**Kick-off memo: tethered inspection ROV**

Our inspection customers check dams, hulls, harbour walls and pipelines below the depth and time that divers can work. They need a remotely operated underwater vehicle that a small crew can launch from a workboat. Plan for 30 a year.

**Targets**
- Works at 300 m in salt water of up to 40 °C.
- No larger than 1,050 x 700 x 600 mm (length, width, height) without its umbilical. No more than 75 kg in air with its instruments fitted.
- Hangs from one crane hook, with a tool or skid of up to 14 kg on board. That load brings its own buoyancy.
- Thrust of 490 N ahead, 270 N sideways and 170 N up or down. Speed over 3 knots.
- Floats level and rises by itself if power fails.
- The camera looks from straight up to straight down.
- At least 5,500 lm of light ahead.
- Grips and brings back objects of up to 2 kg from in front of the bow.
- The crew can change a failed thruster on deck with hand tools.

**What it must work with**
- Our existing surface unit and umbilical: 11 mm cable, up to 450 m long, with isolated 500 V DC, an earth core, an RS-485 pair for commands and one data pair. The vehicle's loads together may take 2,400 W.
- An imaging sonar, 204 x 144 x 73 mm and 3 kg, with four M6 threads in its top on 162 x 110 mm. It looks ahead.
- A scanning sonar, 46 mm in diameter, 44 mm high and 0.16 kg, with two M4 threads in its base 26 mm apart. It needs a clear view ahead and to one side.

Layout, materials, processes and suppliers are open. Please come back with a concept, the numbers behind it, and an honest list of what it does not yet meet.

# The design

**What the brief asks in numbers**

300 m of sea is 3.0 MPa on every dry housing. The hook carries 63.4 kg (my mass budget) plus 14 kg, or 760 N. The thrust targets decide the layout, so I start there.

**Design decisions**

1. **Four level thrusters, set aslant.** One thruster size gives 140 N. Two pointing ahead and one across would give only 280 N and 140 N. Four vectored ones work in both directions. With the stern pair at 30° and the bow pair at 35°, they give 2 x 140 x (cos 30° + cos 35°) = 472 N ahead and 2 x 140 x (sin 30° + sin 35°) = 301 N sideways. About 29° all round would just reach 490 N, but the bow jets must pass the vertical ducts and leave by the side windows, so they keep 35°.

2. **Two vertical thrusters, leaning 35° outward.** A single central one gives 140 N, below the 170 N asked. Its 177 mm duct would also take the middle of the deck, where the lifting eye, umbilical and converter pod belong. The pair gives 2 x 140 x cos 35° = 229 N and blows out through notches in the deck and the windows beside them.

3. **No rotating shaft seal.** A sliding seal on each thruster would wear under 3.0 MPa. Instead a ring magnet turns inside a titanium cup and drives a second ring in the propeller hub.
   - The cup's 1 mm wall sees 3.0 x 19.25 / 1 = 58 MPa.
   - The price is a 60 mm hub and an estimated 21 W of eddy loss.
   - An ideal ducted propeller needs about 212 W for 140 N. The shaft gives 1.66 N m x 188.5 rad/s = 313 W at 1,800 rpm.
   - The frameless motor is rated at 1.75 N m and peaks at 2.3 N m. The coupling slips at an estimated 3.6 N m.
   - The propeller's thrust goes into water-lubricated bushes on the cup, so the two 6001 ball bearings stay free of it.

4. **A frame that floats.** The decks and side frames are 15 mm polypropylene. Aluminium plate of 5 mm weighs the same, about 13.5 kg/m², but sinks with 8.4 kg/m² in sea water, while polypropylene lifts by nearly 2 kg/m². M6 screws enter the plate edges and meet stainless barrel nuts, because threads cut in polypropylene would strip in service.

5. **Foam high, ballast low.** Two foam blocks of 250 kg/m³, with a crush depth of 500 m, lie on the upper deck under a yellow ASA fairing. Three stainless bars, a trim plate and the imaging sonar sit on the lower decks. Pitch and roll need no thrusters.

6. **Round pods, plugged caps.** The converter tube is 120 mm outside and 110 mm inside. The stress at its bore is 2 x 3.0 x 60² / (60² - 55²) = 38 MPa. Bores are 1.4 mm wider over their screw holes, so the O-ring passes these free and is squeezed 24% further in. The junction box is rectangular, to fit 16 connector ports under the fairing. Its 14 mm lid spans 86 mm and sees about 69 MPa, and up to twice that between the ports.

7. **Heat out through the stern cap.** Two 1,200 W converters lose 210 W. They sit on a solid aluminium chassis bolted to the cap. At an estimated 0.23 K/W they run 48 K above the water, 88 °C at worst.

8. **The camera tilts inside its dome.** Tilting the whole pod would need a moving lead and an outside pivot. Here the tilt axis passes through the centre of the dome's sphere, and a 14 mm clear skirt keeps the clamp ring behind that axis. A 28 mm gearmotor of 0.6 N m drives an 18:64 gear pair, which gives about 2 N m. The 70 g camera needs a small part of that. The same motor serves the grabber.

9. **A screw-driven grabber.** 0.6 N m on an M6 bronze screw gives about 900 N on the push rod. The sea pushes the 10 mm rod in with 3.0 x 78.5 = 236 N, which helps closing and leaves ample force to open. I expect about 100 N at the jaw tips. The thread locks itself, so the grip stays without power.

10. **Leads over the foam.** Each node has its own fused lead from the junction box. Leads run forward under the crown and drop through wells in foam and deck. Three clips hold the long ones clear of the bow propellers. The umbilical's grip bolts over a 42 mm hole that its plug passes, so the cable comes off whole.

**Making 30 a year**

- Frame plates, clamps and foam: routed. No tooling, and windows and through holes come in one setting. Seats and rounded edges on the far face need a second one, and the edge holes are drilled last.
- Fairing: vacuum formed from 5 mm sheet, which draws down to about 3.1 mm. It needs 3° of draft and rounded steps.
- Round housings, caps, cover and sonar posts and cross rods: turned from 6061-T6, then hard or black anodised. Every housing carries zinc.
- Nozzles: 180 alike a year, so they are injection moulded in PP-GF30.
- Propellers: 90 of each hand, sintered in PA12 and reamed for their bushes.
- Tilt arms and board carriers: laser cut and bent.
- Bought: motors, magnets, bearings, seals, dome, lamp glasses, light engines, camera, converters, wet-mate connectors.

**Putting it together**

1. Build the thrusters. Close and pressure-test each pod, lamp and the junction box.
2. Fit the box, posts, lifting eye and umbilical grip to the upper deck. Hang the bulkhead with the vertical thrusters, the stern beam, the level thrusters and the converter pod.
3. Add the starboard frame, the loaded lower decks, cross rods and starboard lamp, then the port frame and its lamp.
4. Bolt on the foam, plug in the leads, fit the fairing and the scanning sonar, and trim in a tank.

For service, the fairing comes off six posts. Holes in the foam then lead a key to the level thrusters' screws.

**Check against the brief**

- 300 m: to be tested. Of the metal housings, the junction lid has the least margin, up to about 140 MPa against 240 MPa yield.
- Water of 40 °C: missed for long full thrust, since the drives turn down above about 35 °C. The converter temperature is to be tested. The stronger motors named under "Ahead" must hold full torque at 40 °C, and the vertical pair needs them too.
- Size: met, 922 x 600 x 509 mm, and up to 2 mm longer while the jaws open. The taller fairing has 91 mm to grow into.
- Mass: met, 63.4 kg budgeted. This list's changes must fit in the 11.6 kg left.
- One hook with 14 kg: the eye is rated at 230 kg against 77.4 kg. It stands an estimated 12 mm from the centre of mass, so the vehicle hangs about 3° out of level. The plastic deck under it is to be proof-tested.
- Ahead: missed, 472 N in open water and less as fitted. About a third of each bow jet grazes the frame or a duct. The level thrusters need stronger motors, for 140 x 490 / 472 = 145 N each plus the loss that a pull test shows, at the cost of the vertical pair's share of power.
- Sideways: a miss expected, 301 N in open water, or about 275 N with the stern pair throttled to hold the heading, and less as fitted. A loss of 2% already misses 270 N, so those motors must cover this too.
- Up or down: to be tested, 229 N in open water and about 196 N expected as fitted. Against the lift of the added foam, about 176 N of that is left downward.
- Over 3 knots: to be tested.
- Level, and rises without power: level to be tested in the tank, rising missed with a load or in fresh water. I expect only 1.1 kg of lift at 62.4 kg built, so it won't rise with a heavier object in its self-locking jaws. If the mass reaches budget, 0.1 kg of that is left. In a dam's fresh water it loses another 63.5 x 0.0244 = 1.5 kg and sinks. The foam must grow, under a taller fairing, until it lifts a 2 kg object even there, with ballast added for the sea so that the lift costs only about 20 N of the 196 N downward. The model below has none of this list's changes yet, and all must be in it before release.
- Camera: met. It tilts ±90°, with stops at ±93°. Straight up and straight down are clear, though the fairing and the housing hide most of the picture's rear half. Under the fairing's nose the imaging sonar would block the centre of the view from about 45° up, so it hangs from a plate on four posts, low on the port bow.
- Light: to be measured in water of 40 °C. The light engines give 2 x 3,200 = 6,400 lm, or about 5,900 lm after some 8% is lost at the glass. Warm LEDs may lose only 6% of that before it falls below 5,500 lm; if they lose more, stronger light engines must go in.
- 2 kg grip: to be tested.
- Power: met at the 48 V loads, 2 x 24.7 A x 48 V = 2,371 W. The converters' loss of 210 W comes on top, so your surface unit must supply 2,581 W plus the cable's own loss. Please confirm that it can; until then this stays open.
- Umbilical: cable size and cores met; data over 450 m to be tested.
- Sonars: met for the views asked. The imaging sonar's face stands 13 mm ahead of the bow deck, and the jaws enter its view at about 59° to starboard. The crown shadows the scanning sonar to port and astern.
- Thruster change: to be tried for all six. The lamp ahead of each bow thruster and the cross rod behind the stern pair must come off first.
- 30 a year: processes suit it; not costed.

Other weak spots: motor torque has only 5% in hand, and the supplier must confirm the rating. Full thrust tips a motor by up to 2° on its plastic struts. How much of the blades' 1.5 mm tip gap this takes has to be worked out, and the struts thickened if they can touch. The propeller's thrust washer runs at up to 1.4 MPa, so its bush needs a wear test. The stronger motors raise both the tilt and this pressure, so the sum and the test must use their thrust. The jaws reach 122 mm beyond the upper deck and meet an obstacle first, so their pins and clamps must be worked out for a knock at full speed, or a bumper added beside them. The fairing has no room for more foam.

design.py (build123d, millimetres) builds the pieces and their assembly, and ends with product, the parts list, where each made piece names the folder of its shop programs. Its other words: bodies: what moves as one, the first standing still; joins: how the copies of a body hold; joints: a tree, each at 0 in the pose drawn; flexible: thin and springy; loops: pins that close a linkage; couples: gears, screws, belts and cables; cables: drawn only; order: each copy with the way it comes from, and how far; show: about six seconds of the product at work; along: threaded on before the wire is fixed; yearly: how many are made in a year; spec: the ratings, loads, sizes and flows of such a product; drives: what moves each axis; tools: tool points with their payload; balances: it walks, flies, swims or balances. Part 1 of 4:

FILE: design.py
"""Tethered open-frame inspection ROV for 300 m: six magnetically coupled thrusters, a tilting dome camera, two lamps, two sonars and a rod grabber."""
import functools
import math

from build123d import *


# ---- Frame: polypropylene plate, M6 screws into barrel nuts. x forward, y to port ----
PLATE = 15
HALF_WIDTH = 300
INNER = HALF_WIDTH - PLATE
EDGE_R = 3
UPPER_Z, LOWER_Z = 370, 30  # middle planes of the decks
DECK_TOP, DECK_UNDER, FLOOR = UPPER_Z + PLATE / 2, UPPER_Z - PLATE / 2, LOWER_Z + PLATE / 2
SIDE_OUTLINE = [(-400, 0, 25), (302, 0, 25), (405, 422, 28), (135, 422, 20), (135, 390, 6), (-92, 390, 6), (-92, 422, 20), (-400, 422, 25)]
LOW_SILL, LOW_HEAD, HIGH_SILL, HIGH_HEAD, WINDOW_R = 66, 184, 209, 299, 20
SIDE_WINDOWS = [
    [(-372, HIGH_SILL), (-137, HIGH_SILL), (-137, HIGH_HEAD), (-212, HIGH_HEAD), (-212, 343), (-372, 343)],
    [(-372, LOW_SILL), (-137, LOW_SILL), (-137, LOW_HEAD), (-372, LOW_HEAD)],
    [(-90, HIGH_SILL), (133, HIGH_SILL), (133, 360), (-90, 360)],
    [(-108, LOW_SILL), (-15, LOW_SILL), (-15, LOW_HEAD), (-108, LOW_HEAD)],
    [(42, LOW_SILL), (133, LOW_SILL), (133, LOW_HEAD), (42, LOW_HEAD)],
    [(160, HIGH_SILL), (222, HIGH_SILL, 8), (222, 276, 34), (292, 276, 34), (292, HIGH_SILL, 10), (330, HIGH_SILL, 14), (360, 338, 28), (296, 338, 24), (276, HIGH_HEAD, 18), (160, HIGH_HEAD)],
    [(160, LOW_SILL), (217, LOW_SILL), (217, 117, 14), (287, 117, 14), (287, LOW_HEAD), (160, LOW_HEAD)]]
SIDE_ARC, SIDE_GROOVE = [(241, 260), (257, 265), (273, 260)], (4, 1.5)  # shallow arc beside the lamp, whose aim is fixed by its bracket
UPPER_SCREWS, BOW_SCREWS, STERN_SCREWS = (-370, -126, 165, 364), (89, 250), (-362, -299)
BULKHEAD_X, BULKHEAD_SCREWS, BULKHEAD_TIES = 12, (140, 185), 32
BEAM_X, BEAM_SCREW, BEAM_TIES = -171, 330, 110
RODS, ROD_D, ROD_THREAD = [(-385, 196), (BULKHEAD_X, LOWER_Z)], 14, (6, 17)
LAMP_SCREWS = [(243, 196), (254, 330)]
SIDE_SCREWS = [*[(x, UPPER_Z) for x in UPPER_SCREWS], *[(x, LOWER_Z) for x in BOW_SCREWS + STERN_SCREWS], *[(BULKHEAD_X, z) for z in BULKHEAD_SCREWS], (BEAM_X, BEAM_SCREW), *RODS, *LAMP_SCREWS]
CLEAR = {3: 3.4, 4: 4.5, 5: 5.5, 6: 6.6, 10: 11}
PORT_THREAD, POWER_THREAD = 11.11, 12.7  # the wet-mate bulkhead connectors: of the nodes, and of the umbilical and the two feeds
UNF = {PORT_THREAD: "7/16-20 UNF", POWER_THREAD: "1/2-20 UNF"}
PITCH = {3: 0.5, 4: 0.7, 5: 0.8, 6: 1, 10: 1.5, PORT_THREAD: 1.27, POWER_THREAD: 1.27}
RECESS_D, RECESS, WASHER = 15, 5, {4: 0.8, 6: 1.6}
BARREL_D, BARREL_H, BARREL_HOLE, BARREL_IN, EDGE_HOLE, EDGE_DEPTH = 10, 12, 9.9, 25, 7, 39
BARREL_DEPTH = (PLATE + BARREL_H) / 2  # a nut is pushed to the floor of its hole, where its thread meets the screw, and stays there
NOTCH_AFT, NOTCH_FORE, NOTCH_Y = -84, 139, 184  # the vertical thrusters blow through these notches and the windows beside them
BOW_GAP_X, BOW_GAP_Y = 291, 148
UPPER_DECK = [(-398, -INNER, 4), (NOTCH_AFT, -INNER, 12), (NOTCH_AFT, -NOTCH_Y, 14), (NOTCH_FORE, -NOTCH_Y, 14), (NOTCH_FORE, -INNER, 12), (400, -INNER, 4), (400, -BOW_GAP_Y, 12), (BOW_GAP_X, -BOW_GAP_Y, 20)]
BOW_DECK = [(72, -INNER, 4), (311, -INNER, 4), (311, -105, 15), (276, -65, 15)]
STERN_DECK = [(-396, -INNER, 4), (-262, -INNER, 4), (-262, -215, 20), (-300, -165, 20)]
WELLS = [(-273, 85, 56, 30), (-101, 110, 52, 40), (115, 74, 78, 52)]  # x, y, length, width of the leads' ways
LEAD_D, THIN_LEAD_D, FEED_D, CLIP_BAND, CLIP_REACH, CLIP_PILOT = 7, 5, 9, 1.2, 8, 3
BOW_WELL_X, LAMP_LANE, SONAR_LANE, LAMP_LEAD_AT = 128, 88, 78, (222, 198)
BALLAST, BALLAST_HOLES = (100, 35, 20), 30
STERN_BALLAST = [(-318, -240), (-338, -202), (-318, 245)]  # these three level the sonars and the grabber, and leave about 1.1 kg of lift in sea water
TRIM, TRIM_X, TRIM_HOLES = (38, 88, 10), 251, 28
LIFT_X, LIFT_D, LIFT_H, LIFT_THREAD = 0, 30, 66, (10, 20)  # within about 12 mm of the centre of mass
GRIP_X, GRIP_THREAD, GRIP_PLATE, GRIP_SCREWS, GRIP_WAY = -56, 20, (78, 40, 8), 30, 42  # grip and plate stay on the umbilical, whose plug passes the way in the deck
UMBILICAL_D, UMBILICAL_Z, UMBILICAL_WAY = 11, 319, 36  # its run under the deck, through a notch in the bulkhead

# ---- Fairing, floats and nose ----
WALL, DRAFT, FAIRING_R, FAIRING_ROOT, SKIRT, HEM_GAP = 3.1, 3, 9, 2, 20, 0.5  # the wall is what a 5 mm sheet draws down to
SLAB_Z, WING_Z = 477, 447
CROWN_LINE = [(-420, 502), (-120, 509), (320, 489)]
CROWN = [(-392, -52, 62), (-290, -134, 260), (-110, -NOTCH_Y, 600), (205, -NOTCH_Y, 170), (318, -78, 17), (205, -78, 60), (160, -33, 50), (-135, -33, 32)]
SLAB = [(-396, -284, 18), (NOTCH_AFT, -284, 18), (NOTCH_AFT, -140, 10), (NOTCH_FORE + 2, -140, 10), (NOTCH_FORE + 2, -302, 20), (274, -195, 170), (303, -30, 100)]
WINGS = [(NOTCH_FORE, -284, 18), (399, -284, 18), (399, -BOW_GAP_Y, 18), (BOW_GAP_X, -BOW_GAP_Y, 20)]
HATCH_X, HATCH, FAIRING_HOLE, LEAD_HOLE = -31, (132, 50), 8, 20  # opening for the umbilical and the lifting eye
VENT_D, VENTS = 6, [(-330, 40), (-145, 60), (215, 110)]  # air leaves the crown at its ridge and, when the vehicle pitches, at its ends
CORNER_VENT = (392, 277, 425)  # in each bow corner
FLOAT_THICK, FLOAT_STOCK, FLOAT_KEYWAY = (56, 38), "rigid closed-cell PVC foam, 250 kg/m3, crush depth 500 m", 15
FLOAT_REAR = [(-384, -272, 16), (-96, -272, 16), (-96, -168, 12), (152, -168, 12)]
LOWER_FLOAT = FLOAT_REAR + [(152, -272, 16), (387, -272, 16), (387, -160, 16), (279, -160, 20)]
UPPER_FLOAT = FLOAT_REAR + [(152, -272, 14), (263, -186, 150), (288, -30, 90)]
FLOAT_BOLTS, FLOAT_HOLE, FLOAT_SEAT, FLOAT_SEAT_D = [(-350, 240), (95, 135)], 7, 11, 30
POST_D, POST_THREAD, NOSE_POSTS, SLOT_POSTS = 20, (6, 15), [(192, 30), (262, 42)], [(-110, 18)]
SONAR_PLATE, SONAR_POSTS, SONAR_POST = [(118, -95, 10), (310, -95, 10)], [(181, 82), (286, 82)], (14, 79)
IMAGER_X, IMAGER, IMAGER_SCREWS = 120, (197, 144, 73), [(132, 55), (294, 55)]
IMAGER_Y, IMAGER_Z = 183, FLOOR + SONAR_POST[1]  # low on the port bow, out of the camera's view
IMAGER_PORT, IMAGER_LEAD_X = (147, IMAGER_Z - 42), 90
SONAR_FEET = [(x, IMAGER_Y + s * y) for x, y in SONAR_POSTS for s in (-1, 1)]
SCANNER_AT, SCANNER_D, SCANNER_BODY, SCANNER_HEAD, SCANNER_SCREWS = (339, -205), 44, 21, 23, 13
FOOT, FOOT_BOLTS, SCANNER_LEAD_AT = (76, 88, 9), (29, 35), (283, -236)
SCANNER_PORT_Z, SCANNER_PORT, SCANNER_PLUG_LEN = 9, (9, 7), 12

# ---- Pressure closures: a spigot with an O-ring, held by radial countersunk screws ----
CORD, GROOVE_DEPTH, GROOVE_WIDTH, GROOVE_IN = 2.62, 2, 3.6, 2
FACE_CORD, FACE_DEPTH = 3.53, 2.7
SPIGOT, SPIGOT_PLAY, RADIAL_IN, RADIAL_THREAD, RADIAL_ANGLES = 18, 0.06, 6, 7, (30, 150, 270)
MOUTH, MOUTH_LEN, LEAD_IN = 1.4, 9, 2  # the bore is this much wider over the screw holes, so the O-ring passes them free and is squeezed on a cone of 20 degrees
PRY_GAP = 1.5  # a groove under the rim of the larger caps takes two levers
ANODE, PENCIL_ANODE, PENCIL_STUD, ANODE_THREAD = (26, 9), (10, 15), 7, 8  # zinc on every housing; shoulders, countersinks and the anodes' seats are left bare, so its pieces are in contact
SOCKET_H, PLUG_H, PLUG_TAIL_Z, PLUG_TAIL = 16, 30, 23, 24
SOCKET_D = {PORT_THREAD: 14, POWER_THREAD: 17}

# ---- Thruster: z runs from the propeller to the nose, y to the foot ----
MOTOR_OD, MOTOR_LEN, MOTOR_BORE, COOLING_GROOVES, COOLING_WIDTH = 80, 97, 72, (24, 34, 44, 54), 3
NOSE_H, NOSE_ROOM, NOSE_FLOOR, NOSE_THREAD, NOSE_ANODE = 10, 50, -2, 8, (-26, 0)
STATOR_D, STATOR_ID, STATOR_Z, STACK, END_TURNS = 70, 51, 26, 26, 5
ROTOR_D, ROTOR_BORE, ROTOR_Z, ROTOR_LEN = 49.8, 40, 24, 30
ROTOR_SEAT, WAIST_D, WAIST_Z, WAIST_LEAD = 27, 20, (29, 46), 0.5  # the rotor is bonded on two lands, with a waist between them to save weight
BEARING_6001, FRONT_BEARING_Z = (12, 28, 8, 17.1), 11  # bore, outside, width, inner ring
SHIELD_Z, SHIELD_H, SHIELD_SEAT, SHIELD_RIM, SHIELD_FLOOR, SHIELD_BORE = 54, 14, 71.6, 56, 11, 22
SHIELD_BOSS, SHIELD_BOSS_H = 38, 6.5  # the bearing's boss reaches in under the end windings
BOARD_THICK, DRIVE_BOARD_D, DRIVE_BOARD_SCREWS = 1.6, 69, 30.5
PHASE_R, PHASE_ANGLES, PHASE_HOLE, HALL_R, HALL_HOLE = 29, (162, 180, 198), 6, 28, 11
SHAFT_END_D, SHAFT_END_Z, SET_SCREW_Z, SHAFT_FLAT, SHAFT_FLAT_LEN, HUB_D = 10, -30, -8, 0.8, 10, 30
JOURNAL, FRONT_SEAT = BEARING_6001[0] + 0.01, BEARING_6001[1] + 0.025  # both outer rings slide in: retaining compound sets the front one, and a wave washer preloads the rear one
REAR_SEAT = BEARING_6001[1] + 0.03  # still a sliding fit when the shield's press fit and the sea have closed it
MAGNET_Z, MAGNET_LEN, INNER_MAGNET, OUTER_MAGNET = -39, 25, (36, 26), (52, 42)
CUP_SEAT, CUP_ID, CUP_WALL, CUP_FLANGE, CUP_FLANGE_H, CUP_END_Z, CUP_SCREWS, CUP_THREAD = 45, 37.5, 1, 68, 4, -47, 28.5, 10
STUB_D, STUB_END_Z, STUB_THREAD, END_PLAY, CUP_GROOVE_Z, CUP_FLOOR = 10, -71, 11, 0.2, 2.5, MAGNET_Z - 2
PROP_D, PROP_PITCH, PROP_Z, PROP_HUB, BLADES, BUSH_SEAT = 150, 120, -33, 60, 4, 12.1
BLADE_SECTIONS = [(22, 34, 6), (50, 52, 4.4), (76, 64, 3)]  # radius, chord, thickness
NOZZLE_Z, NOZZLE_LEN, NOZZLE_WALL, BELL_R, TIP_GAP, COLLAR_WALL, MOULD_DRAFT = -35, 66, 4, 10, 1.5, 4, 0.6
STRUT, STRUT_Z = 4.4, (-19.5, -2.6)
FOOT_H, FOOT_PAD, FOOT_PITCH, FOOT_WEBS = 100, (70, 56, 4.4), (52, 28), 12
BOSS_D, BOSS_H, BOSS_SEAT, INSERT = 15, 7, (15.5, 3), (8, 9.5)  # four bosses with M6 inserts stand in seats in the deck or the hanger
# The bow jets pass over the vertical ducts and leave by the middle windows: two thirds go free, the rest grazes the side frame and the round duct
BOW_DUCT, BOW_ANGLE, STERN_DUCT, STERN_ANGLE, THRUSTER_Z = (161, 188), 35, (-310, 170), 30, DECK_UNDER - FOOT_H
# The vertical thrusters lean outward, so that nine tenths of each jet clear the deck and the propellers come off in place
VERTICAL_DUCT, VERTICAL_LEAN = (1, 162, 234), 35
HANGER, HANGER_SCREWS = (78, 60), 22
NOSE_SWING = 4  # thrust tips a vertical motor's nose toward the bulkhead's spine, which stands back by this much more there

# ---- Camera and converter pods ----
POD_OD, POD_ID, POD_Z = 120, 110, 212
POD_CAP_H, POD_CAP_WALL, POD_CAP_ROOM, POD_PORTS, POD_BOLTS, POD_THREAD = 10, 16, 90, 33, (13, 17), 9
DOME_X, DOME_R, DOME_WALL, DOME_FLANGE, DOME_FLANGE_H = 315, 62, 7, 132, 6
DOME_SKIRT, DOME_PLAY = 14, 0.1  # the clear skirt puts the ring behind the tilt axis; the ring bottoms on the housing, so only the O-ring presses on the acrylic
RING_OD, RING_H, RING_SCREWS, RING_COUNT, CAMERA_LEN, CAMERA_FLANGE = 150, 10, 70.5, 6, 149, 11
SADDLES, SADDLE_HALF, SADDLE_SCREWS, SADDLE_FEET, SADDLE_EAR, CLAMP_GAP = (175, 220), 80, 70, 50, 45, 1
CONVERTER_X, CONVERTER_LEN = -215, 250
# Two converters lose 210 W; chassis, greased foot, cap and still water make 0.23 K/W, so their bases reach 88 C in water of 40 C
CHASSIS_D, WEB, CHASSIS_FOOT, CHASSIS_LEN, CHASSIS_BOLTS, CHASSIS_WAY, CONVERTER_PORTS = 89, 40, 12, 142, (20, 30), 12, 36
BRICK, BRICK_Z, BRICK_HOLES, BRICK_THREAD = (61, 13, 117), 80, (50.8, 106.7), 9  # full-brick module
# Tilt unit: x is the tilt axis, z looks ahead
MODULE, PINION_TEETH, WHEEL_TEETH, GEAR_X, GEAR_FACE, GEAR_HUB, GEAR_HUB_LEN = 1, 18, 64, 33, 5, 14, 6
TILT_CENTRES, BACKLASH = MODULE * (PINION_TEETH + WHEEL_TEETH) / 2, 0.1
YOKE_HALF, YOKE_THICK, YOKE_HIGH, YOKE_NOSE, YOKE_TOE, YOKE_BUSH = 27, 3, 23, 14, 5, 8
YOKE_POST_D, YOKE_POST_Z, YOKE_POST_THREAD = 8, -63, (4, 9)
YOKE_Z = -DOME_SKIRT - CAMERA_LEN - POD_CAP_H + POD_CAP_WALL
TILT_RANGE, TILT_STOP, STOP_R, STOP_SLOT, STOP_PIN = 90, 93, 14, 5, 12  # a pin in the wheel meets the ends of a slot in the drive arm
TILT_SHAFT, TILT_SHAFT_X, CRADLE, CAMERA, CAMERA_SCREWS, POT_EARS = 6, (-38, 44), (51.6, 36, 14), (38, 38, 22), 13, 15
CRADLE_SCREW_X, CRADLE_RELIEF, CAMERA_SOCKET, CAMERA_SOCKET_Z = 10, 8, (6.5, 8, 7), 7.5
NODE_BOARD, NODE_HOLES, TILT_BOARD_Z, STANDOFF = (66, 30), 29, -102, 5
SUPPLY_PLUG, MOTOR_PLUG, SENSOR_PLUG, CAMERA_PLUG = (-22, 0), (21.5, 0), (13, -10), (13, 10)  # on the node board

# ---- Grabber and navigation pod: z runs forward from the collar's shoulder ----
SMALL_OD, SMALL_ID, SMALL_CAP_H, SMALL_PORT, SMALL_THREAD, SMALL_ANODE = 46, 40, 8, 15, 7, (0, 15.5)
GRABBER_AT, GRABBER_TUBE, GRABBER_CLAMPS = (292, -150, 92), 222, (135, 235)
COLLAR_LEN, BARREL_OD, BARREL_LEN, BARREL_SPIGOT, HEAD_SEAT, HEAD_SEAT_Z = 22, 26, 166, 44, 22, 152
HEAD_D, HEAD_END_Z, HEAD_FLATS, HEAD_SLOT, HEAD_SLOT_Z, HEAD_SCREW_Z = 40, 193, 22, 10.3, 171, 156
PIVOT_Z, PIVOT_Y, PIN_D, STROKE = 184, 12, 4, 10
JAW_THICK, JAW_TAIL, JAW_LEN = 10, 3, 46
PUSH_ROD_D, PUSH_ROD_Z, TONGUE, SCREW_D, SCREW_TIP_Z = 10, -1, 3.8, 6, 19
ROD_TRACK, ROD_SHANK, BUFFER = PUSH_ROD_D - 0.02, 14, 2  # with the jaws open, the rod's shoulder meets the guide through a buffer
THRUST_BEARING, NUT_H, NUT_PITCH = (8, 22, 11, 12.5), 4, 1  # double-row angular contact bearing 30/8 under a thin nut: the screw stalls at 1.5 kN at most
THRUST_Z, MOTOR_PLATE_H, MOTOR_PLATE_SCREWS, COUPLING_SCREW_Z = -22, 4, 17, -37
CLAMP_HALF, CLAMP_SCREWS, CLAMP_CAP_H, CLAMP_BASE_H = 42, 32, 29, GRABBER_AT[2] - FLOOR
CARRIER_THICK, CARRIER_W, CARRIER_Y, CARRIER_LEN, CARRIER_SCREWS, CARRIER_BOARD_Z, CARRIER_TOE, CARRIER_NOTCH = 3, 30, -12, 78, 11, 43, 9, 10
CARRIER_HOLES = [(s * CARRIER_SCREWS, 0) for s in (-1, 1)]
NAV_AT, NAV_TUBE, NAV_CLAMPS = (-348, 8), 140, (30, 90)

# ---- Lamps: z looks ahead from the bracket's face ----
LAMP_Y, LAMP_UP, LAMP_D, LAMP_LEN, LAMP_ROOM, LAMP_ROOM_Z = 205, 24, 84, 36, 60, 21
LAMP_LAND, BEZEL_D, BEZEL_Z, BEZEL_LIP, LAMP_PITCH = 68, 98, (26, 52), 64, 1.5
GLASS, GASKET = (76, 12), 0.5  # DIN 7080 asks for 10.8 at 30 bar; a fibre gasket lies on each side
LAMP_FLAT, LAMP_PORT_Z, LAMP_PORT, LAMP_RELIEF = 40, 11, (24, 14), 4
LAMP_WELL_Y, LAMP_WELL_D, LAMP_WELL_Z, ENGINE_SOCKET = 19, 14, 7, (10, 5, 3)  # room for the light engine's plug and its slack
LAMP_ANODE, ANODE_WAY = (0, -20), 16
LAMP_BOLTS, BOLT_THREAD, ENGINE_SCREWS, ENGINE_THREAD = 15, 12, 23, 5

# ---- Junction box, under the fairing ----
BOX_X, BOX, BOX_WALL, BOX_FLOOR, LID_H = -244, (216, 120, 64), 17, 14, 14
BOX_FEET, LID_SCREW_IN, LID_GROOVE_IN, LID_GROOVE_W = (50, 50), 5.5, 4.5, 4.6
PORT_ROWS, PORT_END, PORT_PITCH, PORT_COUNT, FEED_PORT, FEED_ROOM = 21, 80, 22, 8, 1, 3
JUNCTION_BOARD, JUNCTION_HOLES, TELEMETRY_PLUG = (174, 38), [(-70, -13), (3, 1), (70, -13)], (25, -13)
TELEMETRY, TELEMETRY_X, TELEMETRY_EARS = (56, 24, 10), 40, 32  # Ethernet switch and tether modem, under the lid
LID_SCREWS = [(x, s * (BOX[1] / 2 - LID_SCREW_IN)) for s in (-1, 1) for x in (-90, -30, 30, 90)] + [(s * (BOX[0] / 2 - LID_SCREW_IN), 0) for s in (-1, 1)]
PORT_XS = [k * PORT_PITCH + FEED_ROOM * ((k >= FEED_PORT) + (k > FEED_PORT)) - PORT_END for k in range(PORT_COUNT)]

UP = (Align.CENTER, Align.CENTER, Align.MIN)
DOWN = (Align.CENTER, Align.CENTER, Align.MAX)
FLIP = Rot(180, 0, 0)


# ---- Catalogue units ----
WAVE_WASHER_OD = 28  # outer diameter: it clings in the bearing's seat
WAVE_WASHER_ID = 23  # inner diameter
WAVE_WASHER_T = 0.3  # sheet thickness
WAVE_WASHER_HIGH = 1.4  # working height, as drawn


def wave_line(radius):
    turns = [math.radians(10 * i) for i in range(36)]
    wave = (WAVE_WASHER_HIGH - WAVE_WASHER_T) / 2
    return Edge.make_spline([(radius * math.cos(a), radius * math.sin(a), wave + wave * math.cos(3 * a)) for a in turns], periodic=True)


def make_wave_washer():
    with BuildPart() as washer:
        sheet = Face.make_surface_from_curves(wave_line(WAVE_WASHER_ID / 2), wave_line(WAVE_WASHER_OD / 2))  # the waved underside
        extrude(sheet, amount=WAVE_WASHER_T, dir=(0, 0, 1))
    return washer.part


INTERNAL_CIRCLIP_T = 1  # ring thickness
INTERNAL_CIRCLIP_LUG = 4.2  # height of the lugs, across the ring
INTERNAL_CIRCLIP_B = 2.5  # ring's width opposite the gap
INTERNAL_CIRCLIP_HOLE = 2  # plier holes
INTERNAL_CIRCLIP_GROOVE = 23  # groove diameter
INTERNAL_CIRCLIP_GAP = 5.1  # gap between the lugs, fitted


def make_internal_circlip_ring():
    outer = INTERNAL_CIRCLIP_GROOVE / 2  # it presses on the groove's floor
    reach, across = outer - INTERNAL_CIRCLIP_LUG + INTERNAL_CIRCLIP_HOLE, INTERNAL_CIRCLIP_GAP / 2 + INTERNAL_CIRCLIP_HOLE  # a plier hole from the middle of the ring, and of the gap
    turn = math.asin(across / reach)
    with BuildPart() as ring:
        with BuildSketch() as flat:
            Circle(outer + INTERNAL_CIRCLIP_B)
            with Locations((0, -0.2 * INTERNAL_CIRCLIP_B)):
                Circle(outer - 0.8 * INTERNAL_CIRCLIP_B, mode=Mode.SUBTRACT)  # off centre: the ring thins towards its lugs
            with Locations(Location((0, 0, 0), (0, 0, math.degrees(turn)))):
                with Locations((-INTERNAL_CIRCLIP_GAP / 4, -outer)):
                    Rectangle(2 * INTERNAL_CIRCLIP_HOLE + INTERNAL_CIRCLIP_GAP / 2, 2 * INTERNAL_CIRCLIP_LUG)
            mirror(about=Plane.YZ)
            Circle(outer, mode=Mode.INTERSECT)
            Rectangle(INTERNAL_CIRCLIP_GAP, 2 * outer, align=(Align.CENTER, Align.MAX), mode=Mode.SUBTRACT)
            fillet(flat.vertices(), 0.2 * INTERNAL_CIRCLIP_B)
            with Locations(*[(side * across, -reach * math.cos(turn)) for side in (-1, 1)]):
                Circle(INTERNAL_CIRCLIP_HOLE / 2, mode=Mode.SUBTRACT)  # for the pliers
        extrude(amount=INTERNAL_CIRCLIP_T)
    return ring.part


PLANETARY_GEAR_MOTOR_D = 28  # gearbox diameter
PLANETARY_GEAR_MOTOR_MOTOR = 27.7  # motor diameter
PLANETARY_GEAR_MOTOR_GEAR = 33  # gearbox length, longer with each stage
PLANETARY_GEAR_MOTOR_CAN = 38  # motor length behind it
PLANETARY_GEAR_MOTOR_ENC = 0  # encoder's length behind the motor, without its plug; 0 without one
PLANETARY_GEAR_MOTOR_SHAFT = 6  # shaft diameter
PLANETARY_GEAR_MOTOR_FLAT = 5.5  # shaft thickness at the flat
PLANETARY_GEAR_MOTOR_CUT = 12  # length of the flat
PLANETARY_GEAR_MOTOR_E = 16  # shaft length from the front face
PLANETARY_GEAR_MOTOR_BOSS = 16  # centring boss diameter
PLANETARY_GEAR_MOTOR_BH = 2  # centring boss height
PLANETARY_GEAR_MOTOR_PCD = 22  # bolt circle
PLANETARY_GEAR_MOTOR_N = 4  # tapped holes
PLANETARY_GEAR_MOTOR_MS = 3  # thread of the holes
PLANETARY_GEAR_MOTOR_DEEP = 5  # depth of the holes


def make_planetary_gear_motor_gearbox():
    with BuildPart() as box:
        with Locations((0, 0, -PLANETARY_GEAR_MOTOR_GEAR / 2)):
            Cylinder(PLANETARY_GEAR_MOTOR_D / 2, PLANETARY_GEAR_MOTOR_GEAR)
        chamfer(box.edges(), 0.4)
        with BuildSketch(Plane.XY.offset(-PLANETARY_GEAR_MOTOR_DEEP - 1), Plane.XY.offset(2 - PLANETARY_GEAR_MOTOR_GEAR)):
            Circle(PLANETARY_GEAR_MOTOR_D / 2)
            Circle(PLANETARY_GEAR_MOTOR_D / 2 - 0.4, mode=Mode.SUBTRACT)
        extrude(amount=0.5, mode=Mode.SUBTRACT)  # joints of front cover, ring gear and motor flange
        with Locations((0, 0, PLANETARY_GEAR_MOTOR_BH / 2)):
            Cylinder(PLANETARY_GEAR_MOTOR_BOSS / 2, PLANETARY_GEAR_MOTOR_BH)
        with PolarLocations(PLANETARY_GEAR_MOTOR_PCD / 2, PLANETARY_GEAR_MOTOR_N, 45):
            Cylinder(PLANETARY_GEAR_MOTOR_MS / 2, 2 * PLANETARY_GEAR_MOTOR_DEEP, mode=Mode.SUBTRACT)
        Cylinder(PLANETARY_GEAR_MOTOR_SHAFT / 2 + 0.1, 2 * PLANETARY_GEAR_MOTOR_DEEP, mode=Mode.SUBTRACT)
    return box.part


def make_planetary_gear_motor_motor():
    end = -PLANETARY_GEAR_MOTOR_GEAR - PLANETARY_GEAR_MOTOR_CAN
    with BuildPart() as motor:
        with Locations((0, 0, end + PLANETARY_GEAR_MOTOR_CAN / 2)):
            Cylinder(PLANETARY_GEAR_MOTOR_MOTOR / 2, PLANETARY_GEAR_MOTOR_CAN)
        fillet(motor.edges().group_by(Axis.Z)[0], PLANETARY_GEAR_MOTOR_MOTOR * 0.03)
        with Locations((0, 0, end + PLANETARY_GEAR_MOTOR_CAN * 0.45)):
            Cylinder(PLANETARY_GEAR_MOTOR_MOTOR / 2 + 0.08, PLANETARY_GEAR_MOTOR_CAN * 0.6)  # flux ring rolled round the can
        if PLANETARY_GEAR_MOTOR_ENC:
            with Locations((0, 0, end - PLANETARY_GEAR_MOTOR_ENC / 2)):
                Cylinder(PLANETARY_GEAR_MOTOR_MOTOR * 0.45, PLANETARY_GEAR_MOTOR_ENC)  # encoder under its cap
            with Locations((0, -PLANETARY_GEAR_MOTOR_MOTOR * 0.2, end - PLANETARY_GEAR_MOTOR_ENC - 2)):
                Box(15, 5, 5)  # six-way plug
            with Locations((0, -PLANETARY_GEAR_MOTOR_MOTOR * 0.2, end - PLANETARY_GEAR_MOTOR_ENC - 3)):
                Box(13, 3.6, 4, mode=Mode.SUBTRACT)
        else:
            with Locations((0, 0, end - 1)):
                Cylinder(PLANETARY_GEAR_MOTOR_MOTOR * 0.16, 2)  # rear bearing
            with Locations((PLANETARY_GEAR_MOTOR_MOTOR * 0.33, 0, end - 2.5), (-PLANETARY_GEAR_MOTOR_MOTOR * 0.33, 0, end - 2.5)):
                Box(0.5, PLANETARY_GEAR_MOTOR_MOTOR * 0.09, 7)  # terminals
    return motor.part


def make_planetary_gear_motor_shaft():
    with BuildPart() as shaft:
        with Locations((0, 0, (PLANETARY_GEAR_MOTOR_E - PLANETARY_GEAR_MOTOR_DEEP) / 2)):
            Cylinder(PLANETARY_GEAR_MOTOR_SHAFT / 2, PLANETARY_GEAR_MOTOR_E + PLANETARY_GEAR_MOTOR_DEEP)
        chamfer(shaft.edges().group_by(Axis.Z)[-1], 0.4)
        with Locations((PLANETARY_GEAR_MOTOR_FLAT, 0, PLANETARY_GEAR_MOTOR_E - PLANETARY_GEAR_MOTOR_CUT / 2)):
            Box(PLANETARY_GEAR_MOTOR_SHAFT, PLANETARY_GEAR_MOTOR_SHAFT, PLANETARY_GEAR_MOTOR_CUT, mode=Mode.SUBTRACT)  # the flat
    return shaft.part


GEARMOTOR_D, GEARMOTOR_BOSS, GEARMOTOR_SHAFT = PLANETARY_GEAR_MOTOR_D, PLANETARY_GEAR_MOTOR_BOSS, PLANETARY_GEAR_MOTOR_SHAFT
GEARMOTOR_LEN = PLANETARY_GEAR_MOTOR_GEAR + PLANETARY_GEAR_MOTOR_CAN


# ---- Sketches and features that many pieces share ----
def outline(corners, radius=0, inset=0, plane=Plane.XY):
    """A polygon of corners (x, y) or (x, y, radius)."""
    with BuildSketch() as sketch:
        with BuildLine():
            Polyline(*[c[:2] for c in corners], close=True)
        make_face()
        for x, y, *own in corners:
            if r := own[0] if own else radius:
                fillet(sketch.vertices().sort_by_distance((x, y, 0))[0], r)
        if inset:
            offset(amount=-inset)
    face = sketch.sketch.faces()[0]
    return plane * (face if face.normal_at().Z > 0 else -face)


def both_sides(half):
    """An outline that is symmetric about x, from its starboard half."""
    return half + [(x, -y, *r) for x, y, *r in reversed(half)]


def both_hands(half):
    """An outline that is symmetric about y, from its right half."""
    return half + [(-x, y, *r) for x, y, *r in reversed(half)]


def pairs(points):
    return [(x, s * y) for x, y in points for s in (-1, 1)]


def half_section(corners):
    """The half section of a turned piece, from corners (diameter, z) or (diameter, z, chamfer)."""
    flat, points = [Vector(c[0] / 2, c[1]) for c in corners], []
    for k, corner in enumerate(corners):
        neighbours = (flat[k - 1], flat[(k + 1) % len(flat)])
        points += [flat[k] + (n - flat[k]).normalized() * corner[2] for n in neighbours] if corner[2:] else [flat[k]]
    return outline([(p.X, p.Y) for p in points], plane=Plane.XZ)


def o_groove(bore, z, way=1):
    """Corners of a spigot's O-ring groove that begins at z."""
    top, root, end = bore - SPIGOT_PLAY, bore - 2 * GROOVE_DEPTH, z + way * GROOVE_WIDTH
    return [(top, z), (root, z), (root, end), (top, end)]


def core_d(d):
    return round(d - PITCH[d] + 0.04, 1)


def core_depth(d, depth):
    return depth + math.ceil(3.4 * PITCH[d]) / 2


@functools.cache
def drilled(d, depth):
    """A blind hole below z = 0, with the drill's point."""
    with BuildPart() as hole:
        revolve(half_section([(0, 1), (d, 1), (d, -depth), (0, -depth - 0.3 * d)]), Axis.Z)
    return hole.part


@functools.cache
def tapped(d, depth):
    """A blind thread below z = 0, with its core hole."""
    core, deep = core_d(d), core_depth(d, depth)
    with BuildPart() as hole:
        revolve(half_section([(0, 1), (d, 1), (d, -depth), (core, -depth), (core, -deep), (0, -deep - 0.3 * core)]), Axis.Z)
    return hole.part


@functools.cache
def countersunk(d, depth):
    """A clearance hole below z = 0 for an ISO 10642 head."""
    head = 2.24 * d
    with BuildPart() as hole:
        revolve(half_section([(0, 0.5), (head + 1, 0.5), (CLEAR[d], (CLEAR[d] - head) / 2), (CLEAR[d], -depth), (0, -depth)]), Axis.Z)
    return hole.part


def radial(d, z, angles=RADIAL_ANGLES):
    """Places on a cylinder, their z pointing outward."""
    return [Rot(0, 0, a) * Pos(d / 2, 0, z) * Rot(0, 90, 0) for a in angles]


def circle_of(r, count, start=0):
    return [(r * math.cos(a), r * math.sin(a)) for a in (math.radians(start + 360 * k / count) for k in range(count))]


def grid(along, across):
    return [(a * along / 2, b * across / 2) for a in (-1, 1) for b in (-1, 1)]


def on(z, points, down=False):
    """Places on a face at z, which looks up or down."""
    return [Pos(x, y, z) * (FLIP if down else Pos()) for x, y in points]


def edge_place(x, y, inward):
    """Where a screw enters a plate's edge; inward is the screw's heading in degrees."""
    return Pos(x, y, PLATE / 2) * Rot(0, 0, inward + 180) * Rot(0, 90, 0)


def barrel_at(x, y, inward):
    return x + BARREL_IN * math.cos(math.radians(inward)), y + BARREL_IN * math.sin(math.radians(inward))


def to_frames(xs):
    return [(x, s * INNER, -90 * s) for x in xs for s in (-1, 1)]


def thruster_frame(duct, nose, foot):
    """A thruster by the middle of its duct, and the ways that its nose and its foot point."""
    return Location(Plane(Vector(duct) - nose * NOZZLE_Z, x_dir=foot.cross(nose), z_dir=nose))


X, Y, Z = Vector(1, 0, 0), Vector(0, 1, 0), Vector(0, 0, 1)
SIDES = {"starboard": -1, "port": 1}
LEVEL_THRUSTERS = {f"{end} {side}": thruster_frame((x, s * y, THRUSTER_Z), X.rotate(Axis.Z, s * angle), Z)
                   for end, (x, y), angle in (("bow", BOW_DUCT, -BOW_ANGLE), ("stern", STERN_DUCT, STERN_ANGLE)) for side, s in SIDES.items()}
VERTICAL_THRUSTERS = {side: thruster_frame((VERTICAL_DUCT[0], s * VERTICAL_DUCT[1], VERTICAL_DUCT[2]), *(way.rotate(Axis.X, -s * VERTICAL_LEAN) for way in (-Z, Y * -s))) for side, s in SIDES.items()}
FOOT_FACE = Pos(0, FOOT_H, NOZZLE_Z) * Rot(-90, 0, 0)
HANGER_POINTS = pairs([(BULKHEAD_X - VERTICAL_DUCT[0], HANGER_SCREWS)])


def by_thruster(y, z, *more):
    """A point of the bulkhead, from the y and z of the vertical thruster that stands in it."""
    return (*tuple((VERTICAL_THRUSTERS["port"] * Pos(0, y, z)).position)[1:], *more)


# The screws that enter each plate's edges, as (x, y, heading)
EDGE_JOINTS = {
    "Upper deck": to_frames(UPPER_SCREWS), "Bow deck": to_frames(BOW_SCREWS), "Stern deck": to_frames(STERN_SCREWS),
    "Bulkhead": [(s * x, z, 90 + s * turn) for x, z, turn in (*[(INNER, z, 90) for z in BULKHEAD_SCREWS], (BULKHEAD_TIES, DECK_UNDER, 180),
                                                              *[by_thruster(FOOT_H + PLATE, NOZZLE_Z + z, 90 - VERTICAL_LEAN) for _, z in HANGER_POINTS]) for s in (-1, 1)],
    "Stern beam": [j for s in (-1, 1) for j in ((s * INNER, BEAM_SCREW, 90 + 90 * s), (s * BEAM_TIES, DECK_UNDER, -90), (s * SADDLE_SCREWS, POD_Z + CLAMP_GAP / 2, 90))],
    "Pod saddle": [j for s in (-1, 1) for j in ((s * SADDLE_SCREWS, -CLAMP_GAP / 2, -90), (s * SADDLE_FEET, FLOOR - POD_Z, 90))],
    "Lamp bracket": [(0, 0, 0), (0, math.dist(*LAMP_SCREWS), 0)]}


def plate(shape, name=None, holes=(), recessed=(), rounded=False):
    """A routed frame plate with its screw holes, recesses and barrel-nut joints."""
    joints = EDGE_JOINTS.get(name, [])
    with BuildPart() as part:
        extrude(shape, PLATE)
        if rounded:
            fillet(part.edges().group_by(Axis.Z)[-1] + part.edges().group_by(Axis.Z)[0], EDGE_R)
        if holes:
            with Locations(on(PLATE, holes)):
                Hole(CLEAR[6] / 2)
        if recessed:
            with Locations(on(PLATE, recessed)):
                CounterBoreHole(CLEAR[6] / 2, RECESS_D / 2, RECESS)
        if joints:
            with Locations(on(PLATE, [barrel_at(*j) for j in joints])):
                Hole(BARREL_HOLE / 2, BARREL_DEPTH)
            with Locations([edge_place(*j) for j in joints]):
                add(drilled(EDGE_HOLE, EDGE_DEPTH), mode=Mode.SUBTRACT)
    return part.part


DECK_FOOT_SCREWS = [tuple((frame * FOOT_FACE * Pos(*p)).position)[:2] for frame in LEVEL_THRUSTERS.values() for p in grid(*FOOT_PITCH)]
FLOAT_KEYWAYS = [(x, y) for x, y in DECK_FOOT_SCREWS if not NOTCH_AFT < x < NOTCH_FORE]  # a thruster is changed with the floats and the leads in place
GRIP_POINTS = [(s * GRIP_SCREWS, 0) for s in (-1, 1)]
BOX_SCREWS = [(BOX_X + x, y) for x, y in grid(2 * BOX_FEET[0], 2 * BOX_FEET[1])]
DECK_TIES = pairs([(BULKHEAD_X, BULKHEAD_TIES), (BEAM_X, BEAM_TIES)])
FOOT_BOLT_POINTS = grid(2 * FOOT_BOLTS[0], 2 * FOOT_BOLTS[1])
# P-clips under the deck keep the long leads out of the bow thrusters: the lead's size, and the clip's place
CLIPS = [(d, Pos(x, y, DECK_UNDER) * Rot(0, 0, heading) * FLIP) for d, x, y, heading in
         (*[(LEAD_D, LAMP_LEAD_AT[0], s * 150, 0) for s in (-1, 1)], (THIN_LEAD_D, SCANNER_LEAD_AT[0], -170, 180))]
CLIP_SCREWS = [place * Pos(d / 2 + CLIP_REACH, 0) for d, place in CLIPS]


def cut_wells():
    with BuildSketch() as wells:
        for x, y, length, width in WELLS:
            with Locations(pairs([(x, y)])):
                RectangleRounded(length, width, 12)
        with Locations(SCANNER_LEAD_AT):
            Circle(16)
    return wells.sketch


# ---- Frame ----
@functools.cache
def make_starboard_frame():
    with BuildSketch() as shape:
        add(outline(SIDE_OUTLINE))
        for window in SIDE_WINDOWS:
            add(outline(window, WINDOW_R), mode=Mode.SUBTRACT)
    with BuildPart() as frame:
        add(plate(shape.sketch, recessed=SIDE_SCREWS, rounded=True))
        with BuildSketch(Plane.XY.offset(PLATE)):
            SlotArc(Edge.make_three_point_arc(*SIDE_ARC), SIDE_GROOVE[0])
        extrude(amount=-SIDE_GROOVE[1], mode=Mode.SUBTRACT)
    return frame.part


def make_port_frame():
    with BuildPart() as frame:
        add(make_starboard_frame())
        mirror(about=Plane.YZ, mode=Mode.REPLACE)
    return frame.part


def make_upper_deck():
    with BuildSketch() as shape:
        add(outline(both_sides(UPPER_DECK)))
        add(cut_wells(), mode=Mode.SUBTRACT)
        with Locations((LIFT_X, 0)):
            Circle(CLEAR[10] / 2, mode=Mode.SUBTRACT)
        with Locations((GRIP_X, 0)):
            Circle(GRIP_WAY / 2, mode=Mode.SUBTRACT)
        with Locations((BOX_X, 0)):
            Circle(ANODE[0] / 2 + 3, mode=Mode.SUBTRACT)
    with BuildPart() as deck:
        add(plate(shape.sketch, "Upper deck", BOX_SCREWS + pairs(NOSE_POSTS + SLOT_POSTS + FLOAT_BOLTS) + [(GRIP_X + x, y) for x, y in GRIP_POINTS], DECK_TIES + DECK_FOOT_SCREWS))
        with Locations(on(0, DECK_FOOT_SCREWS, down=True)):
            Hole(BOSS_SEAT[0] / 2, BOSS_SEAT[1])
        with Locations([tuple(place.position)[:2] for place in CLIP_SCREWS]):
            Hole(CLIP_PILOT / 2)
    return deck.part


def ballast_screws(bars):
    return [(x + s * BALLAST_HOLES, y) for x, y in bars for s in (-1, 1)]


def make_bow_deck():
    clamps = [(x, GRABBER_AT[1] + s * CLAMP_SCREWS) for x in GRABBER_CLAMPS for s in (-1, 1)]
    return plate(outline(both_sides(BOW_DECK)), "Bow deck", SONAR_FEET + clamps + pairs([(TRIM_X, TRIM_HOLES), *[(x, SADDLE_FEET) for x in SADDLES]]))


def make_stern_deck():
    clamps = [(NAV_AT[0] + s * CLAMP_SCREWS, y) for y in NAV_CLAMPS for s in (-1, 1)]
    return plate(outline(both_sides(STERN_DECK)), "Stern deck", ballast_screws(STERN_BALLAST) + clamps)


def make_bulkhead():  # its arms pass under the vertical thrusters, with room to pull their plugs
    low, high, keel, notch = 120, 222, 40, UMBILICAL_Z - 8
    motor, nose, hanger = MOTOR_OD / 2 + 2, MOTOR_LEN + NOSE_H, FOOT_H + PLATE
    plug = nose + PLUG_H + 15
    arm = [(122, keel, 60), (205, low, 30), (INNER, low), (INNER, high), (262, high, 6), by_thruster(-98, 8, 10), by_thruster(-motor - 6, 30, 20), by_thruster(-motor - 6, nose + 4, 10), by_thruster(-18, plug, 10)]
    spine = [by_thruster(18, plug, 10), by_thruster(motor + NOSE_SWING, nose + 4, 10), by_thruster(motor, 1, 40), by_thruster(hanger, 1, 6), by_thruster(hanger, NOZZLE_Z - HANGER[1] / 2 - 4, 6)]
    with BuildSketch() as shape:
        add(outline(both_hands([*arm, *spine, (spine[-1][0], DECK_UNDER), (UMBILICAL_WAY / 2, DECK_UNDER), (UMBILICAL_WAY / 2, notch, 12)])))
        with Locations((0, POD_Z)):
            Circle(POD_OD / 2 + 0.5, mode=Mode.SUBTRACT)
    return plate(shape.sketch, "Bulkhead")


def make_stern_beam():
    low, face = 314, POD_Z + CLAMP_GAP / 2
    with BuildSketch() as shape:
        add(outline(both_hands([(SADDLE_HALF, face), (SADDLE_HALF, 280, 20), (BEAM_TIES - 15, low - 6, 20), (BEAM_TIES + 25, low, 20), (INNER, low), (INNER, DECK_UNDER)])))
        with Locations((0, POD_Z)):
            Circle(POD_OD / 2, mode=Mode.SUBTRACT)
    return plate(shape.sketch, "Stern beam")


def make_thruster_hanger():
    with BuildSketch() as shape:
        RectangleRounded(*HANGER, 8)
    with BuildPart() as hanger:
        add(plate(shape.sketch, holes=grid(*FOOT_PITCH) + HANGER_POINTS))
        with Locations(on(PLATE, grid(*FOOT_PITCH))):
            Hole(BOSS_SEAT[0] / 2, BOSS_SEAT[1])
    return hanger.part


def make_lamp_bracket():
    reach, top = INNER - LAMP_Y, math.dist(*LAMP_SCREWS) + 15
    with BuildSketch() as shape:
        add(outline([(0, -16), (reach + 30, -16, 28), (reach + 30, LAMP_UP + 18, 20), (46, LAMP_UP + 34, 15), (46, top, 12), (0, top)]))
        with Locations((reach, LAMP_UP + LAMP_ANODE[1])):
            Circle(ANODE_WAY / 2, mode=Mode.SUBTRACT)
    return plate(shape.sketch, "Lamp bracket", [(reach + s * LAMP_BOLTS, LAMP_UP) for s in (-1, 1)])


def make_pod_saddle():
    with BuildSketch() as shape:
        add(outline(both_hands([(SADDLE_HALF, FLOOR - POD_Z), (SADDLE_HALF, -CLAMP_GAP / 2)])))
        Circle(POD_OD / 2, mode=Mode.SUBTRACT)
        with Locations((0, -105)):
            RectangleRounded(100, 44, 20, mode=Mode.SUBTRACT)
    return plate(shape.sketch, "Pod saddle")


def clamp_block(corners, bore, screws, top):
    """Half of a clamp: its seat is centred on the origin, and two screws pass through it along y."""
    with BuildPart() as block:
        with BuildSketch():
            add(outline(both_hands(corners)))
            Circle(bore / 2, mode=Mode.SUBTRACT)
        extrude(amount=PLATE)
        with Locations([edge_place(s * screws, top, -90) for s in (-1, 1)]):
            Hole(CLEAR[6] / 2)
    return block.part


def make_saddle_cap():
    return clamp_block([(SADDLE_HALF, CLAMP_GAP / 2), (SADDLE_HALF, SADDLE_EAR, 2), (59, SADDLE_EAR, 6), (35, 74, 50)], POD_OD, SADDLE_SCREWS, SADDLE_EAR)


def make_clamp_base():
    return clamp_block([(CLAMP_HALF, CLAMP_GAP / 2), (CLAMP_HALF, CLAMP_BASE_H)], SMALL_OD, CLAMP_SCREWS, CLAMP_BASE_H)


def make_clamp_cap():
    return clamp_block([(CLAMP_HALF, CLAMP_GAP / 2), (CLAMP_HALF, CLAMP_CAP_H, 3)], SMALL_OD, CLAMP_SCREWS, CLAMP_CAP_H)


def pillar(d, length, thread, depth, edge=0.5):
    """A round bar, tapped at both ends."""
    with BuildPart() as bar:
        revolve(half_section([(0, 0), (d, 0, edge), (d, length, edge), (0, length)]), Axis.Z)
        with Locations(FLIP, Pos(0, 0, length)):
            add(tapped(thread, depth), mode=Mode.SUBTRACT)
    return bar.part


def make_cross_rod():
    return pillar(ROD_D, 2 * INNER, *ROD_THREAD)


def make_cover_post():
    return pillar(POST_D, SLAB_Z - WALL - DECK_TOP, *POST_THREAD)


def make_lifting_post():
    return pillar(LIFT_D, LIFT_H, *LIFT_THREAD, 1)


def make_grip_plate():
    with BuildPart() as flange:
        with BuildSketch():
            SlotOverall(*GRIP_PLATE[:2])
            Circle(GRIP_THREAD / 2 + 0.25, mode=Mode.SUBTRACT)
            with Locations(GRIP_POINTS):
                Circle(6 / 2, mode=Mode.SUBTRACT)  # M6
        extrude(amount=GRIP_PLATE[2])
    return flange.part


def make_ballast_bar():
    with BuildPart() as bar:
        Box(*BALLAST, align=UP)
        with Locations(on(0, [(s * BALLAST_HOLES, 0) for s in (-1, 1)], down=True)):
            add(tapped(6, BOLT_THREAD), mode=Mode.SUBTRACT)
    return bar.part


def make_trim_weight():
    with BuildPart() as weight:
        with BuildSketch():
            RectangleRounded(*TRIM[:2], 4)
            with Locations(pairs([(0, TRIM_HOLES)])):
                Circle(6 / 2, mode=Mode.SUBTRACT)  # M6
        extrude(amount=TRIM[2])
    return weight.part


# ---- Fairing, floats and nose ----
def tier(half, top, inset):
    """One drafted level of the fairing, with its rounded edge; without a top it is crowned."""
    base = DECK_TOP - SKIRT
    with BuildPart() as level:
        shape = outline(both_sides(half), inset=inset - SKIRT * math.tan(math.radians(DRAFT)), plane=Plane.XY.offset(base))
        extrude(shape, (top or CROWN_LINE[1][1] + 5) - inset - base, taper=DRAFT)
        if not top:
            with BuildSketch(Plane.XZ):
                with BuildLine():
                    ridge = ThreePointArc(*[(x, z - inset) for x, z in CROWN_LINE])
                    Polyline(ridge @ 1, ridge @ 1 + (0, 50), ridge @ 0 + (0, 50), ridge @ 0)
                make_face()
            extrude(amount=HALF_WIDTH, both=True, mode=Mode.SUBTRACT)
        fillet(level.faces().sort_by(Axis.Z)[-1].edges(), FAIRING_R - inset)
    return level.part


@functools.cache
def fairing_body(inset):
    with BuildPart() as body:
        for half, top in ((CROWN, None), (SLAB, SLAB_Z), (WINGS, WING_Z)):
            add(tier(half, top, inset))
        level = [edge for z in (SLAB_Z, WING_Z) for edge in body.edges() if all(abs((edge @ t).Z - z + inset) < 0.01 for t in (0, 0.5, 1))]
        fillet([edge for edge in level if body.part.distance_to(edge @ 0.5 + (0, 0, 1)) < 0.5], FAIRING_ROOT + inset)  # the root of each step
    return body.part


CORNER_VENTS = [Pos(CORNER_VENT[0], s * CORNER_VENT[1], CORNER_VENT[2]) * Rot(0, 0, s * 45) * Rot(0, 90, 0) for s in (-1, 1)]


def make_fairing():
    with BuildPart() as fairing:
        add(fairing_body(0))
        add(fairing_body(WALL), mode=Mode.SUBTRACT)
        split(bisect_by=Plane.XY.offset(DECK_TOP + HEM_GAP))
        with BuildSketch(Plane.XY.offset(SLAB_Z)):
            with Locations((HATCH_X, 0)):
                SlotOverall(*HATCH)
            with Locations(pairs(NOSE_POSTS + SLOT_POSTS)):
                Circle(FAIRING_HOLE / 2)
        extrude(amount=-2 * WALL, mode=Mode.SUBTRACT)
        with BuildSketch(Plane.XY.offset(WING_Z)):
            with Locations([(SCANNER_AT[0] + x, SCANNER_AT[1] + y) for x, y in FOOT_BOLT_POINTS]):
                Circle(CLEAR[4] / 2)
            with Locations(SCANNER_LEAD_AT):
                Circle(LEAD_HOLE / 2)
        extrude(amount=-2 * WALL, mode=Mode.SUBTRACT)
        with Locations(on(SLAB_Z, pairs(VENTS))):
            Hole(VENT_D / 2)
        with Locations(CORNER_VENTS):
            Hole(VENT_D / 2, 2 * WALL)
    return fairing.part


def float_block(half, thick):  # cut from FLOAT_STOCK, for whose weight the ballast is set
    with BuildPart() as block:
        with BuildSketch():
            add(outline(both_sides(half)))
            add(cut_wells(), mode=Mode.SUBTRACT)
            with Locations((BOX_X, 0)):
                RectangleRounded(BOX[0] + 4, BOX[1] + 4, 12, mode=Mode.SUBTRACT)
            with Locations((HATCH_X, 0)):
                SlotOverall(*HATCH, mode=Mode.SUBTRACT)
            with Locations(pairs(NOSE_POSTS + SLOT_POSTS)):
                Circle(POST_D / 2 + 1, mode=Mode.SUBTRACT)
            with Locations(pairs(FLOAT_BOLTS)):
                Circle(FLOAT_HOLE / 2, mode=Mode.SUBTRACT)
            with Locations(FLOAT_KEYWAYS):
                Circle(FLOAT_KEYWAY / 2, mode=Mode.SUBTRACT)
        extrude(amount=thick)
    return block.part


def make_lower_float():
    return float_block(LOWER_FLOAT, FLOAT_THICK[0])


def make_upper_float():
    with BuildPart() as block:
        add(float_block(UPPER_FLOAT, FLOAT_THICK[1]))
        with Locations(on(FLOAT_THICK[1], pairs(FLOAT_BOLTS))):
            Hole(FLOAT_SEAT_D / 2, FLOAT_SEAT)
    return block.part


def make_sonar_plate():
    return plate(outline(both_sides(SONAR_PLATE)), recessed=pairs(SONAR_POSTS + IMAGER_SCREWS), rounded=True)


def make_sonar_post():
    return pillar(*SONAR_POST, *POST_THREAD)

def make_sonar_foot():
    with BuildPart() as foot:
        with BuildSketch():
            RectangleRounded(*FOOT[:2], 6)
        extrude(amount=FOOT[2])
        chamfer(foot.edges().group_by(Axis.Z)[-1], 1)
        with Locations(on(FOOT[2], FOOT_BOLT_POINTS)):
            Hole(CLEAR[4] / 2)
        with Locations(on(0, pairs([(0, SCANNER_SCREWS)]), down=True)):
            add(countersunk(4, FOOT[2]), mode=Mode.SUBTRACT)
    return foot.part


# ---- Tubes and caps ----
POD_BOLT_POINTS = grid(2 * POD_BOLTS[0], 2 * POD_BOLTS[1])
CHASSIS_POINTS = grid(2 * CHASSIS_BOLTS[0], 2 * CHASSIS_BOLTS[1])


def mouth(bore, z, way=1):
    """Corners of a bore that takes a cap, from its end at z inward."""
    return [(bore + MOUTH, z, 0.4), (bore + MOUTH, z + way * MOUTH_LEN), (bore, z + way * (MOUTH_LEN + LEAD_IN))]


def pressure_tube(od, bore, length, screw):
    with BuildPart() as tube:
        revolve(half_section([*mouth(bore, 0)[::-1], (od, 0, 0.4), (od, length, 0.4), *mouth(bore, length, -1)]), Axis.Z)
        with Locations(radial(od, RADIAL_IN) + radial(od, length - RADIAL_IN)):
            add(countersunk(screw, (od - bore) / 2 + 1), mode=Mode.SUBTRACT)
    return tube.part


def spigot(bore, length=SPIGOT):
    """Corners of a cap's spigot, from its shoulder on z = 0 down to its end."""
    fit, step = bore - SPIGOT_PLAY, 0.4 - MOUTH_LEN
    return [(fit + MOUTH, 0), (fit + MOUTH, step), (fit, step - LEAD_IN), *o_groove(bore, -SPIGOT + GROOVE_IN + GROOVE_WIDTH, -1), (fit, -length, 0.8)]


def pry_rim(od, bore):
    """Corners of a cap's rim, which stands off the outer half of the tube's wall."""
    return [(od, PRY_GAP, 0.4), ((od + bore) / 2, PRY_GAP), ((od + bore) / 2, 0)]


def spigot_screws(bore):
    return radial(bore + MOUTH, -RADIAL_IN)


def make_converter_tube():
    return pressure_tube(POD_OD, POD_ID, CONVERTER_LEN, 4)


def make_grabber_tube():
    return pressure_tube(SMALL_OD, SMALL_ID, GRABBER_TUBE, 3)


def make_navigation_tube():
    return pressure_tube(SMALL_OD, SMALL_ID, NAV_TUBE, 3)


def large_cap(port, ports_at, bolts):
    floor = POD_CAP_H - POD_CAP_WALL
    with BuildPart() as cap:
        revolve(half_section([(0, POD_CAP_H), (POD_OD, POD_CAP_H, 2), *pry_rim(POD_OD, POD_ID), *spigot(POD_ID), (POD_CAP_ROOM, -SPIGOT, 0.5), (POD_CAP_ROOM, floor), (0, floor)]), Axis.Z)
        with Locations(spigot_screws(POD_ID)):
            add(tapped(4, RADIAL_THREAD), mode=Mode.SUBTRACT)
        with Locations(on(POD_CAP_H, pairs([(0, ports_at)]))):
            Hole(port / 2)
        with Locations(on(floor, bolts, down=True)):
            add(tapped(4, POD_THREAD), mode=Mode.SUBTRACT)
        with Locations((0, 0, POD_CAP_H)):  # for the anode
            add(tapped(4, POD_THREAD), mode=Mode.SUBTRACT)
    return cap.part


def make_pod_cap():
    return large_cap(PORT_THREAD, POD_PORTS, POD_BOLT_POINTS)


def make_converter_cap():  # its floor is masked from the anodising, for the chassis's heat and for the earth terminals
    return large_cap(POWER_THREAD, CONVERTER_PORTS, CHASSIS_POINTS)


def make_small_cap():
    with BuildPart() as cap:
        revolve(half_section([(0, SMALL_CAP_H), (SMALL_OD, SMALL_CAP_H, 1.5), (SMALL_OD, 0, 0.4), *spigot(SMALL_ID), (core_d(PORT_THREAD), -SPIGOT), (core_d(PORT_THREAD), SMALL_CAP_H - SMALL_PORT), (0, SMALL_CAP_H - SMALL_PORT)]), Axis.Z)
        with Locations((0, 0, SMALL_CAP_H)):
            Hole(PORT_THREAD / 2, SMALL_PORT)
        with Locations(spigot_screws(SMALL_ID)):
            add(tapped(3, RADIAL_THREAD), mode=Mode.SUBTRACT)
        with Locations(on(-SPIGOT, CARRIER_HOLES, down=True)):
            add(tapped(3, SMALL_THREAD), mode=Mode.SUBTRACT)
        with Locations((*SMALL_ANODE, SMALL_CAP_H)):
            add(tapped(4, ANODE_THREAD), mode=Mode.SUBTRACT)
    return cap.part


# ---- Thruster ----
MOTOR_LEADS = [(PHASE_R * math.cos(math.radians(a)), PHASE_R * math.sin(math.radians(a))) for a in PHASE_ANGLES]
BOARD_Z = SHIELD_Z + SHIELD_H
CUP_SPIGOT = FRONT_BEARING_Z - 2.5


def make_motor_housing():
    seat, wall, shoulder = FRONT_SEAT, FRONT_BEARING_Z + BEARING_6001[2], SHIELD_Z + SHIELD_BOSS_H
    outside = [(MOTOR_OD, 0, 1), *[c for z in COOLING_GROOVES for c in ((MOTOR_OD, z), (MOTOR_OD - 2, z), (MOTOR_OD - 2, z + COOLING_WIDTH), (MOTOR_OD, z + COOLING_WIDTH))], (MOTOR_OD, MOTOR_LEN, 0.4)]
    inside = [*mouth(MOTOR_BORE, MOTOR_LEN, -1), (MOTOR_BORE, BOARD_Z), (SHIELD_SEAT, BOARD_Z - 2), (SHIELD_SEAT, shoulder), (STATOR_D + 0.05, shoulder), (STATOR_D + 0.05, STATOR_Z), (STATOR_D - 2.5, STATOR_Z), (STATOR_D - 2.5, wall),
              (seat, wall, 0.5), (seat, FRONT_BEARING_Z), (seat - 2, FRONT_BEARING_Z), (seat - 2, CUP_SPIGOT + 0.5), (CUP_SEAT, CUP_SPIGOT + 0.5), (CUP_SEAT, 0, 0.8)]
    with BuildPart() as housing:
        revolve(half_section(outside + inside), Axis.Z)
        with Locations(radial(MOTOR_OD, MOTOR_LEN - RADIAL_IN)):
            add(countersunk(4, 5), mode=Mode.SUBTRACT)
        with Locations(on(0, circle_of(CUP_SCREWS, 4), down=True)):
            add(tapped(4, CUP_THREAD), mode=Mode.SUBTRACT)
    return housing.part


def make_end_shield():
    seat, deep, press = REAR_SEAT, BEARING_6001[2] + WAVE_WASHER_HIGH, SHIELD_SEAT + 0.09
    with BuildPart() as shield:
        revolve(half_section([(seat, 0, 0.5), (SHIELD_BOSS, 0, 0.5), (SHIELD_BOSS, SHIELD_BOSS_H), (press, SHIELD_BOSS_H, 0.3), (press, SHIELD_H, 0.3),
                              (SHIELD_RIM, SHIELD_H), (SHIELD_RIM, SHIELD_FLOOR), (SHIELD_BORE, SHIELD_FLOOR), (SHIELD_BORE, deep), (seat, deep)]), Axis.Z)
        with Locations(on(SHIELD_H, MOTOR_LEADS)):
            Hole(PHASE_HOLE / 2)
        with Locations((HALL_R, 0, SHIELD_H)):
            Hole(HALL_HOLE / 2)
        with Locations(on(SHIELD_H, pairs([(0, DRIVE_BOARD_SCREWS)]))):
            Hole(3 / 2)  # M3
    return shield.part
